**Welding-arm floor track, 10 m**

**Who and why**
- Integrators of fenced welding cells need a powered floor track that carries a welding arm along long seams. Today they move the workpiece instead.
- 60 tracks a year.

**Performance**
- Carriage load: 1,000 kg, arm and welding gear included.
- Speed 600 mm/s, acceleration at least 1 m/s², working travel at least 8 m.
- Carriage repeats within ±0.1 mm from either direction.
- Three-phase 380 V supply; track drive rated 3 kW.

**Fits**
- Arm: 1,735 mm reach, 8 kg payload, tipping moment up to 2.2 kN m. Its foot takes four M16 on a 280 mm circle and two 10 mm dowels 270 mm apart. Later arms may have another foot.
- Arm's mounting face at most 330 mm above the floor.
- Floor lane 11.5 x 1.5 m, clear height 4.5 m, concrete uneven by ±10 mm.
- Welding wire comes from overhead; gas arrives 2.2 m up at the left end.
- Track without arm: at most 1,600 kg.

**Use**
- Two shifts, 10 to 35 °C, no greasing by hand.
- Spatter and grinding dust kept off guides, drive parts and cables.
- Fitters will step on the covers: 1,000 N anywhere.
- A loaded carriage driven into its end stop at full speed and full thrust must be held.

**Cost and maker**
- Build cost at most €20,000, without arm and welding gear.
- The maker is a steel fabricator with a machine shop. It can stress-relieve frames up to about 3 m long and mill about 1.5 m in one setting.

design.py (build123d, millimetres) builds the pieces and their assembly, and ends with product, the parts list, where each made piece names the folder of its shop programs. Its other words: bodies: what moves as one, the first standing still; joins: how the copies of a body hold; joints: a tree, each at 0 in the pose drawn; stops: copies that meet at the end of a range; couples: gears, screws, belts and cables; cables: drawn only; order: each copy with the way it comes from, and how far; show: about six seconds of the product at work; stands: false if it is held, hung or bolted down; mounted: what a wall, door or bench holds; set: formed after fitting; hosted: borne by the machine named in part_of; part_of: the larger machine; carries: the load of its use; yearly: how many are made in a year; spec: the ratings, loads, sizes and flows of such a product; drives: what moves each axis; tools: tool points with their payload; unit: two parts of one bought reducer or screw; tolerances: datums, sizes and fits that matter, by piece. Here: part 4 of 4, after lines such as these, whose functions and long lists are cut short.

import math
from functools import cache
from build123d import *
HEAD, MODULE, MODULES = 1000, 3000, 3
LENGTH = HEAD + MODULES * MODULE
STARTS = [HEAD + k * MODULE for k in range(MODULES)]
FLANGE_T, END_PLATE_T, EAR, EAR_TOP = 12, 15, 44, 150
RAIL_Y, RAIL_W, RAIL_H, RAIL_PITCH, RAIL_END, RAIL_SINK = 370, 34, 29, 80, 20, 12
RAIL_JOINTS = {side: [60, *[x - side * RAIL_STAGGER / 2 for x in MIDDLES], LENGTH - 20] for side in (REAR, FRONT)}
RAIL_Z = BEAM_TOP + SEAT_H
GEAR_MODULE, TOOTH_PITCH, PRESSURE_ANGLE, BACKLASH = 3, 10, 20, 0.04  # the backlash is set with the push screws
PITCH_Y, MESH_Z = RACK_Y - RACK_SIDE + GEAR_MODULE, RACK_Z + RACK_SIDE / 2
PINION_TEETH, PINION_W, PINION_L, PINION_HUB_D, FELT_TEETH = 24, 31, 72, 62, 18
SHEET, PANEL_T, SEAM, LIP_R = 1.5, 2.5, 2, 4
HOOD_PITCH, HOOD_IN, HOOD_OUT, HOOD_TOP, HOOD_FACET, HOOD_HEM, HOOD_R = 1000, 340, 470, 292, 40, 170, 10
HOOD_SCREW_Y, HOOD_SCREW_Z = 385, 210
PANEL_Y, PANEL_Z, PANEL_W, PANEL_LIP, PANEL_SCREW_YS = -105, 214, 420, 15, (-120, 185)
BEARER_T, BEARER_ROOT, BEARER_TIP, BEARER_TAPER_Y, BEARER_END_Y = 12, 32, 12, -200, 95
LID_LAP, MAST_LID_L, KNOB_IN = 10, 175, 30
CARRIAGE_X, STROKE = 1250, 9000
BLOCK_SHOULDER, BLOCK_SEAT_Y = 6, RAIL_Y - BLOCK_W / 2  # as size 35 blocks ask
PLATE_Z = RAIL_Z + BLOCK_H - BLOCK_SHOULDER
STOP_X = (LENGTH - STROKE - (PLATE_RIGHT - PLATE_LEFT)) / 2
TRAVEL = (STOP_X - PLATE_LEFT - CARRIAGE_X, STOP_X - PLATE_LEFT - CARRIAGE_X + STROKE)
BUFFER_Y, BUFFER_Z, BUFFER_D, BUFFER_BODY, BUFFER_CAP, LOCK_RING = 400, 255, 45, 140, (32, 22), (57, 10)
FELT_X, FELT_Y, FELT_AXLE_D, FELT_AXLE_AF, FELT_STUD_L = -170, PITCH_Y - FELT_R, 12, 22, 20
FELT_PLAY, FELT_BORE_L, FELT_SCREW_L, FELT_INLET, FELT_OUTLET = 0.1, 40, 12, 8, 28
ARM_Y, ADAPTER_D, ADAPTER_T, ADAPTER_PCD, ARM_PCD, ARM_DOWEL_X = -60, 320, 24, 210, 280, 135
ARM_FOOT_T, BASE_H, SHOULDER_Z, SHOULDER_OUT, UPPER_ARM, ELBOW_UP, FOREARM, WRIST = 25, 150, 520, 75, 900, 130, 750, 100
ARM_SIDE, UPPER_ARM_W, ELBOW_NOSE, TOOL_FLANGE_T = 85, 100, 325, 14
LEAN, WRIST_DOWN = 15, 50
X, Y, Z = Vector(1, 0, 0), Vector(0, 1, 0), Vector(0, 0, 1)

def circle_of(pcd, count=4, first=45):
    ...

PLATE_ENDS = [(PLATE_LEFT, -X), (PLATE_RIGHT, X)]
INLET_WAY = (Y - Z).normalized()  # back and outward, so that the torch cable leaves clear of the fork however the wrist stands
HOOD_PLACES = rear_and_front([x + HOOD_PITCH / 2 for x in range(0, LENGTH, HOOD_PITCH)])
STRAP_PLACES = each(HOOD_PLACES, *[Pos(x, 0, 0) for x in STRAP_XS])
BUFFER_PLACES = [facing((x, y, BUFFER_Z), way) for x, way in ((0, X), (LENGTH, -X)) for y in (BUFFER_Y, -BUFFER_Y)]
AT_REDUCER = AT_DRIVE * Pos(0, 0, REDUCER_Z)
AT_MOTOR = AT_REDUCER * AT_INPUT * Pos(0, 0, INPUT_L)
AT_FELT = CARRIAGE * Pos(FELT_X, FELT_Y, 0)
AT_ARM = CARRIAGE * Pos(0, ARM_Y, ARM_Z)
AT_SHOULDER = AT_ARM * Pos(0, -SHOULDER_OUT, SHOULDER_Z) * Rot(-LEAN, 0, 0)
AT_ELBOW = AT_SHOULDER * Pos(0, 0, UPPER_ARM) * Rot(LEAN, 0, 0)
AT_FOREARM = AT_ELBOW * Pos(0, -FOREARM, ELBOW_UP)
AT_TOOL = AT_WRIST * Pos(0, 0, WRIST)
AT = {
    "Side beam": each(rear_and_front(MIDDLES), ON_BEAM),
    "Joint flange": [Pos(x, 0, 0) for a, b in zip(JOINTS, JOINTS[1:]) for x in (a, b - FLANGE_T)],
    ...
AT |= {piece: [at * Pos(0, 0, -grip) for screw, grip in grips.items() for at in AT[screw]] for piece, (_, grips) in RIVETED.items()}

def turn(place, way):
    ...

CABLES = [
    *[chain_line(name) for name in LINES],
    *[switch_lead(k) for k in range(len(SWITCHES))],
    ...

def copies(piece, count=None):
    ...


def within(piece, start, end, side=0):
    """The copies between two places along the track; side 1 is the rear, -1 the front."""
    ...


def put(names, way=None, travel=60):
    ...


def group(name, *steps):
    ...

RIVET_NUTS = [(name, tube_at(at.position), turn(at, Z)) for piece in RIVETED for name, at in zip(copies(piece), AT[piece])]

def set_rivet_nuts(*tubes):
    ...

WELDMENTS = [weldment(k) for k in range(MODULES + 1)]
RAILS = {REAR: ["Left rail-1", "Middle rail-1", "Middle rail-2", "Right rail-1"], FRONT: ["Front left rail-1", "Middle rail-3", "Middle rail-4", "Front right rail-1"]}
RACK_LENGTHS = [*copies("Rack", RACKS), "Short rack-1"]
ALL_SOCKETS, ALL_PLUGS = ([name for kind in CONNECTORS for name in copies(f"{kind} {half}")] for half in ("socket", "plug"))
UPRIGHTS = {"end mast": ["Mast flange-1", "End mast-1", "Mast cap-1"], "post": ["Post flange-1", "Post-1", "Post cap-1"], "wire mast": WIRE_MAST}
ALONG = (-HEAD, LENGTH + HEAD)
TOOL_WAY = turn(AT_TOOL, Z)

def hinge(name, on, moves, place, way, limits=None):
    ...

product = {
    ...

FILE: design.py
    "joins": [
        *[weld for welds, _ in WELDMENTS for weld in welds],  # MAG fillets; the seats are stitched
        *[[stud, pad, "weld"] for stud, pad in zip(copies("Levelling stud"), copies("Floor pad"))],
        *[[a, b, "weld"] for run in UPRIGHTS.values() for a, b in zip(run, run[1:])],  # TIG fillets
        *[[edge, hood, "weld"] for edge, hood in zip(copies("Hood edge"), copies("Rail hood"))],  # stitched, before painting
        # Dowels are m6 in reamed H7 holes; they locate, and screws hold. Both are drawn at the nominal size
        *[[dowel, f"Joint flange-{k // 2 * 2 + 2}", "press"] for k, dowel in enumerate(copies("Flange dowel"))],
        *[[dowel, RACK_LENGTHS[k // 2], "press"] for k, dowel in enumerate(copies("Rack pin"))],
        *[[cap, name, "press"] for side, run in RAILS.items() for k, name in enumerate(run) for cap in within("Rail cap", *RAIL_JOINTS[side][k:k + 2], side)],
        *[[dowel, "Arm adapter-1", "press"] for dowel in copies("Arm dowel")],
        ["Tool dowel-1", "Torch mount-1", "press"],
        ["Wire mast-1", "Mast spigot-1", "glue"],  # epoxy
        *[[name, tube, "stake"] for name, tube, _ in RIVET_NUTS],  # upset from the front with a pulling tool
        ["Hose grommet-1", "End mast-1", "snap"],
        ["Box grommet-1", "Post-1", "snap"],
        # Thread locker. It is on every screw of drive and carriage too, of which only these are listed
        ["Pinion bolt-1", "Reducer output-1", "glue"],
        ["Felt axle-1", "Carriage plate-1", "glue"],
        ["Felt screw-1", "Felt axle-1", "glue"],
        ["Motor rotor-1", "Reducer input-1", "clamp"],
    ],
    "tolerances": {"together": [["Arm adapter", "Carriage plate"]]},

    "joints": [
        # From buffer to buffer; the controller stops it short of the limit switches, which trip 100 before each.
        {"name": "track", "type": "slide", "on": "frame", "moves": "carriage", "at": [CARRIAGE_X, RAIL_Y, RAIL_Z + RAIL_H], "axis": [1, 0, 0], "range": TRAVEL},
        hinge("pinion", "carriage", "pinion", AT_REDUCER, Z),
        hinge("rotor", "carriage", "rotor", AT_MOTOR, Z),
        hinge("felt wheel", "carriage", "felt wheel", AT_FELT * Pos(0, 0, MESH_Z), Z),
        # The ranges are the arm's own. Its controller keeps J2 + J3, the wire mast's tilt, within 75 degrees, and holds the track as an interference zone.
        hinge("J1", "carriage", "turret", AT_ARM * Pos(0, 0, BASE_H), Z, [-170, 170]),
        hinge("J2", "turret", "upper arm", AT_SHOULDER, X, [LEAN - 80, LEAN + 130]),
        hinge("J3", "upper arm", "elbow", AT_ELBOW, X, [-90 - LEAN, 65 - LEAN]),
        hinge("J4", "elbow", "forearm", AT_ELBOW * Pos(0, -ELBOW_NOSE, ELBOW_UP), -Y, [-170, 170]),
        hinge("J5", "forearm", "wrist", AT_FOREARM, X, [-120 - WRIST_DOWN, 120 - WRIST_DOWN]),
        hinge("J6", "wrist", "flange", AT_TOOL, Z, [-200, 200]),
    ],
    "stops": [{"joint": "track", "at": TRAVEL[0], "between": ["Stop pad-1", "Buffer-1"]},
              {"joint": "track", "at": TRAVEL[1], "between": ["Stop pad-3", "Buffer-3"]}],
    "couples": [
        {"follows": "pinion", "drive": "track", "ratio": 360 / (PINION_TEETH * TOOTH_PITCH), "between": ["Pinion-1", "Rack-1"]},
        {"follows": "felt wheel", "drive": "track", "ratio": 360 / (FELT_TEETH * TOOTH_PITCH), "between": ["Felt pinion-1", "Rack-1"]},
        {"follows": "rotor", "drive": "pinion", "ratio": 10, "between": ["Reducer input-1", "Reducer output-1"], "unit": True},
    ],
    "drives": [
        {"joint": "track", "by": ["Motor stator-1", "Motor rotor-1"], "rated": 4600, "peak": 13000, "speed": 600, "brake": True},  # 19 and 54 N m x 10 x 0.93 / 38.2 mm
        {"joint": "J1", "by": ["Arm base-1", "Arm turret-1"], "rated": 600, "peak": 1500, "speed": 200, "brake": True},
        {"joint": "J2", "by": ["Arm turret-1", "Upper arm-1"], "rated": 900, "peak": 2200, "speed": 190, "brake": True},
        {"joint": "J3", "by": ["Upper arm-1", "Arm elbow-1"], "rated": 400, "peak": 1000, "speed": 210, "brake": True},
        {"joint": "J4", "by": ["Arm elbow-1", "Forearm-1"], "rated": 50, "peak": 120, "speed": 400, "brake": True},
        {"joint": "J5", "by": ["Forearm-1", "Arm wrist-1"], "rated": 50, "peak": 120, "speed": 400, "brake": True},
        {"joint": "J6", "by": ["Arm wrist-1", "Tool flange-1"], "rated": 20, "peak": 50, "speed": 600, "brake": True},
    ],
    "tools": [{"on": "Tool flange-1", "at": list(AT_TOOL.position), "payload_kg": 8},
              {"on": "Arm adapter-1", "at": list(AT_ARM.position), "payload_kg": 1000}],
    # The cabinet (3 x 380 V) holds the fuses, the drives, the brake relay and the two-channel stop circuit, which cuts every drive by safe torque off.
    # Track motor: seventh drive, 400 V, 12 A rated, 35 A peak; its brake: brake relay, 24 V 1 A; its fan: 24 V 0.5 A; its thermal protector trips the drive.
    # These share the 14 mm cable, 4 x 2.5 + 5 x 0.75 mm2, on 9 poles; brake and fan have one return.
    # Track encoder: seventh drive, 5 V 0.2 A, six cores in the green 8 mm cable, on 6 poles.
    # Two overtravel switches, either of which stops the track, home switch and oil pump: cabinet inputs and one output, 24 V 1 A,
    # six cores in the grey 8 mm cable, on 7 poles, to the junction box, and a lead each from there.
    # Arm motors and brakes: six drives, 400 V, each 5 A rated and 16 A peak at most, and 24 V 3 A; 18 phases, 2 earths and 4 brake cores in the 22 mm cable, 25 x 1.5 mm2, on 26 poles.
    # Arm encoders (5 V 1 A) and collision sensor (a 24 V input): eight pairs in the 12 mm cable, on 17 poles.
    # Feeder: welding source, 42 V 2.5 A, with tachometer and gas valve; 7 x 0.75 mm2 in the 10 mm cable, on 7 poles.
    # Camera: 24 V 0.4 A and data, four pairs in the black 8 mm cable, on 8 poles.
    # Torch: welding source, 36 V 350 A, in the 70 mm2 cable and through the arm; the current returns from the workpiece. Gas: the blue hose from the end mast.
    # Wire: the cell's drum and overhead festoon, which are left out like the cabinet, feed the coupling on the wire mast.
    # Earth: the site's 50 mm2 conductor is crimped into the second lug on the mast sill, and the yellow 50 mm2 line bonds the carriage; both bear a stray welding current.
    # The modules and end plates are bonded by their bare, bolted faces, the troughs by their screws and knurled rivet nuts.
    "cables": CABLES,
    "order": [
        *[step for _, steps in WELDMENTS for step in steps],
        put(copies("Floor pad") + copies("Datum shim")),
        put(copies("Levelling stud"), Z),  # they come welded into their pads and painted
        put(copies("Levelling nut"), Z, 100),
        *[put(f"@module {k}", Z, 300) for k in range(MODULES + 1)],
        put(copies("Flange dowel"), X, 28),
        put(within("Flange bolt", HEAD / 2, LENGTH - HEAD), X, 48),
        put(within("Flange nut", HEAD / 2, LENGTH - HEAD), -X, 25),
        put(copies("Foot lock nut"), Z, 100),
        put(copies("Floor anchor"), Z, 200),
        *[put(name, Z) for run in RAILS.values() for name in run],
        put(copies("Rail screw"), Z),
        put(copies("Rail cap"), Z),
        *[put(name, Z) for name in RACK_LENGTHS],
        put(copies("Rack screw"), Z),
        put(copies("Rack pin"), Z),  # their holes are drilled and reamed through the racks once the butts are set
        put(copies("Striker"), -Y),
        put(copies("Striker screw"), -Y),
        put("Chain anchor-1", Z, 200),
        {"put": copies("Earth lug", 2), "path": [[0, 0, 20], [-30, 0, 0], [0, 0, 200]]},
        put(copies("Anchor screw") + copies("Earth screw")[:2], Z, 200),
        *[group(f"lid {k + 1}", put(name), put(f"Knob screw-{k + 1}", -Z), put(f"Lid knob-{k + 1}", Z)) for k, name in enumerate([*copies("Joint lid"), "Mast lid-1"])],
        put(copies("Cable cleat"), Z, 200),
        put(copies("Cleat screw"), Z, 200),
        put(["Head panel-1", "Centre panel-1"], Z, 200),
        put(["@lid 1", "@lid 4"], Z, 200),
        *[put(within(n, MAST_LID_L, STARTS[1]), Z, 200) for n in ("Panel clamp", "Panel screw", "Lid screw")],
        *[put(copies("Guide block")[k::3], -X, CARRIAGE_X + 300) for k in (2, 1, 0)],
        group("felt oiler", put("Felt axle-1"), put("Felt pinion-1", -Z), put("Felt washer-1", -Z), put("Felt screw-1", -Z), put("Oil fitting-1", -Y)),
        group("saddle", put("Carriage plate-1"), put(["Tow bracket-1", "Switch bracket-1", "Oil distributor-1", "Angled earth lug-1"], -Z),
              put(copies("Bracket screw") + copies("Distributor screw") + ["Earth screw-3"], -Z, 200), put(copies("Switch"), Y), put(copies("Switch nut")[:3], -Y, 25),
              put(copies("Switch nut")[3:], Y), put("@felt oiler", -Z), put(copies("Line clip"), -Z, 200), put(copies("Clip screw"), -Z, 200),
              *[put(within(n, *sorted((CARRIAGE_X, CARRIAGE_X + 2 * x))), out) for x, out in PLATE_ENDS for n in ("Stop pad", "Stop pad screw")]),
        {"put": ["@saddle"], "path": [[0, 0, BLOCK_SHOULDER + 0.1], [0, -16, 0], [0, 0, 200]]},
        put(copies("Block screw"), Z),
        put(["Energy chain-1", "Fixed end link-1", "Chain end link-1"], X, LENGTH - CARRIAGE_X),
        put(copies("Chain bolt"), Y, 20),
        group("drive", put(["Reducer case-1", "Reducer output-1", "Reducer input-1"]), put("Drive plate-1", -Z, 120), put(copies("Reducer screw"), -Z, 120),
              put("Pinion spacer-1", -Z, 100), put("Pinion key-1", Y), put("Pinion-1", -Z, 100), put("End washer-1", -Z), put("Pinion bolt-1", -Z)),
        {"put": ["@drive"], "path": [[0, -6.5, 0], [0, 0, 200]]},
        put("Mesh adjuster-1", Z),
        put(copies("Adjuster screw"), Z),
        *[step for k in (1, 2) for step in (group(f"pusher {k}", put(f"Push screw-{k}"), put(f"Push lock nut-{k}", Y)), put(f"@pusher {k}", -Y))],
        put(copies("Drive washer"), Z, 200),
        put(copies("Drive bolt"), Z, 200),
        put(["Motor stator-1", "Motor rotor-1"], Y, 120),
        put(copies("Motor screw"), Y, 350),
        put("Clamp screw-1", -X, 120),
        *[group(name, put(run[0]), *[put(n, Z) for n in run[1:]]) for name, run in UPRIGHTS.items()],
        group("fitted post", put("@post"), *set_rivet_nuts("Post-1")),
        put("@fitted post", Z, 500),
        put(copies("Post screw"), Z),
        put("@end mast", Z, 300),
        put(copies("Mast screw"), Z, 250),
        put("Hose grommet-1", X),
        put("Junction box-1", -Y),
        put([*copies("Sealing washer"), "Box grommet-1"], -Y, 80),
        put(copies("Box screw"), -Y, 80),
        put(copies("Gland")[:2], -Z, 20),
        put("Box lid-1", -Y),
        put(copies("Box lid screw"), -Y),
        put(["Oil pump-1", "Gland-3"], Y),
        put(copies("Pump screw"), Y, 120),
        put(copies("Centre panel", MODULES)[1:], Z, 200),
        put([f"@lid {k}" for k in (2, 3, 5, 6)], Z, 200),
        {"put": ["@lid 7"], "path": [[0, 0, 100], [-250, 0, 0]]},
        *[put(within(n, 0, MAST_LID_L) + within(n, STARTS[1], LENGTH), Z, 200) for n in ("Panel clamp", "Panel screw", "Lid screw")],
        *[group(f"buffer {k}", put(f"Buffer-{k}"), put(f"Lock ring-{k}", turn(at, -Z))) for k, at in enumerate(BUFFER_PLACES, 1)],
        group("left end", put("Socket end plate-1"), put(["@buffer 1", "@buffer 2"], X), put(ALL_SOCKETS, X),
              put(["Lock ring-5", "Lock ring-6", "Lock ring-9", "Welding socket nut-1", *copies("Socket nut"), *copies("Signal socket nut")], -X)),
        group("right end", put("End plate-1"), put(["@buffer 3", "@buffer 4"], -X), put(["Lock ring-7", "Lock ring-8"], X)),
        put("@left end", -X, STOP_X),
        put("@right end", X, STOP_X),
        put(within("Flange bolt", -HEAD, HEAD / 2), -X),
        put(within("Flange nut", -HEAD, HEAD / 2), X, 25),
        put(within("Flange bolt", LENGTH - HEAD, LENGTH + HEAD), X),
        put(within("Flange nut", LENGTH - HEAD, LENGTH + HEAD), -X, 25),
        *[put(within(n, *ALONG, side), Y * side, 150) for side in (1, -1) for n in ("Hood strap", "Strap screw")],
        *[group(f"hood {k}", put(f"Rail hood-{k}"), put(f"Hood edge-{k}", Z)) for k in range(1, len(HOOD_PLACES) + 1)],
        put([f"@hood {k}" for k in range(1, len(HOOD_PLACES) + 1, 2)], Y, 200),
        put([f"@hood {k}" for k in range(2, len(HOOD_PLACES) + 1, 2)], -Y, 200),
        put(copies("Hood screw")[:2 * len(HOOD_PLACES)], Z, 20),
        *[put(within("Hood screw", *ALONG, side)[len(HOOD_PLACES):], Y * side) for side in (1, -1)],
        put("Arm adapter-1", Z),
        put(copies("Adapter screw"), Z),
        put(copies("Arm dowel"), Z),  # their holes are reamed through adapter and plate once these are screwed together
        put([f"{n}-1" for n in ("Arm base", "Arm turret", "Upper arm", "Arm elbow", "Forearm", "Arm wrist", "Tool flange")], Z),
        *[{"put": [screw], "path": [[0, 0, 50], [math.copysign(150, x), 0, 0]]} for screw, (x, _) in zip(copies("Arm screw"), circle_of(ARM_PCD))],
        put(["Power plug-1", "Encoder plug-1"], -Y, 15),
        put(["Arm power plug-1", "Welding plug-1", "Gas coupling-1", "Feeder plug-1", "Control plug-1", "Signal plug-1"], -Z, 15),
        put("Wire feeder-1", Z),
        put(copies("Feeder screw"), Z, 160),
        group("footed mast", put("Mast bracket-1"), put("Mast spigot-1", Z), put("Spigot washer-1", -Z), put("Spigot bolt-1", -Z), put("@wire mast", Z, 150)),
        put("@footed mast", Z),
        put(copies("Wire mast screw"), Z),
        put(copies("Mast coupling"), Z, 100),
        group("pinned mount", put("Torch mount-1"), put("Tool dowel-1", -TOOL_WAY)),  # on the bench, so that the wrist's bearings take no press force
        put("@pinned mount", TOOL_WAY),
        put(copies("Mount screw"), TOOL_WAY, 130),
        put("Torch-1", TOOL_WAY),
        put("Torch connector-1", turn(AT_TOOL, INLET_WAY), 15),
        put("Torch neck-1", TOOL_WAY),
        put(copies("Torch set screw"), X),
        put("Seam camera-1", -X),
        put(copies("Camera screw"), -X, 100),
    ],
    "show": [
        {"move": {"track": -450, "J1": 30, "J2": 45, "J3": -42, "J4": 20, "J5": 8, "J6": -45}, "seconds": 1.2},
        {"move": {"track": 3650}, "seconds": 6.9, "steady": True},
        {"move": {"track": 4100, "J1": -25, "J2": 5, "J3": -8, "J4": -20, "J5": -20, "J6": 45}, "seconds": 1.2},
    ],
    # The arm, its welding gear and whatever else rides on the carriage, together
    "carries": [{"on": ["Carriage plate-1"], "newtons": 9810}],
    "stands": False,
    "mounted": copies("Floor pad") + copies("Datum shim"),
    "part_of": "fenced welding cell with a concrete floor",
    "spec": {"size": [LENGTH + 2 * END_PLATE_T, None, None], "volts": 380, "watts": 3000,
             # A fitter's foot on the deck's free edge and on a hood, and a powered overrun on one buffer
             "loads": [{"on": "Panel bearer-10", "newtons": 1000, "way": [0, 0, -1], "at": [AT["Panel bearer"][9].position.X, BEARER_END_Y - 40, PANEL_Z]},
                       {"on": "Hood strap-14", "newtons": 1000, "way": [0, 0, -1], "at": [STRAP_PLACES[13].position.X, HOOD_SCREW_Y, HOOD_TOP - SHEET]},
                       {"on": "End plate-1", "newtons": 12000, "way": [1, 0, 0], "at": [LENGTH, BUFFER_Y, BUFFER_Z]}],
             "flows": [{"of": "oil", "bar": 2, "bore": 1.5, "in": list((AT_FELT * Pos(0, -FELT_AXLE_AF / 2 - 12, PLATE_Z - FELT_INLET)).position),
                        "out": list((AT_FELT * Pos(0, FELT_AXLE_D / 2 - 1, PLATE_Z - FELT_OUTLET)).position)}],
             "grams": 1330000 + 172000},
}
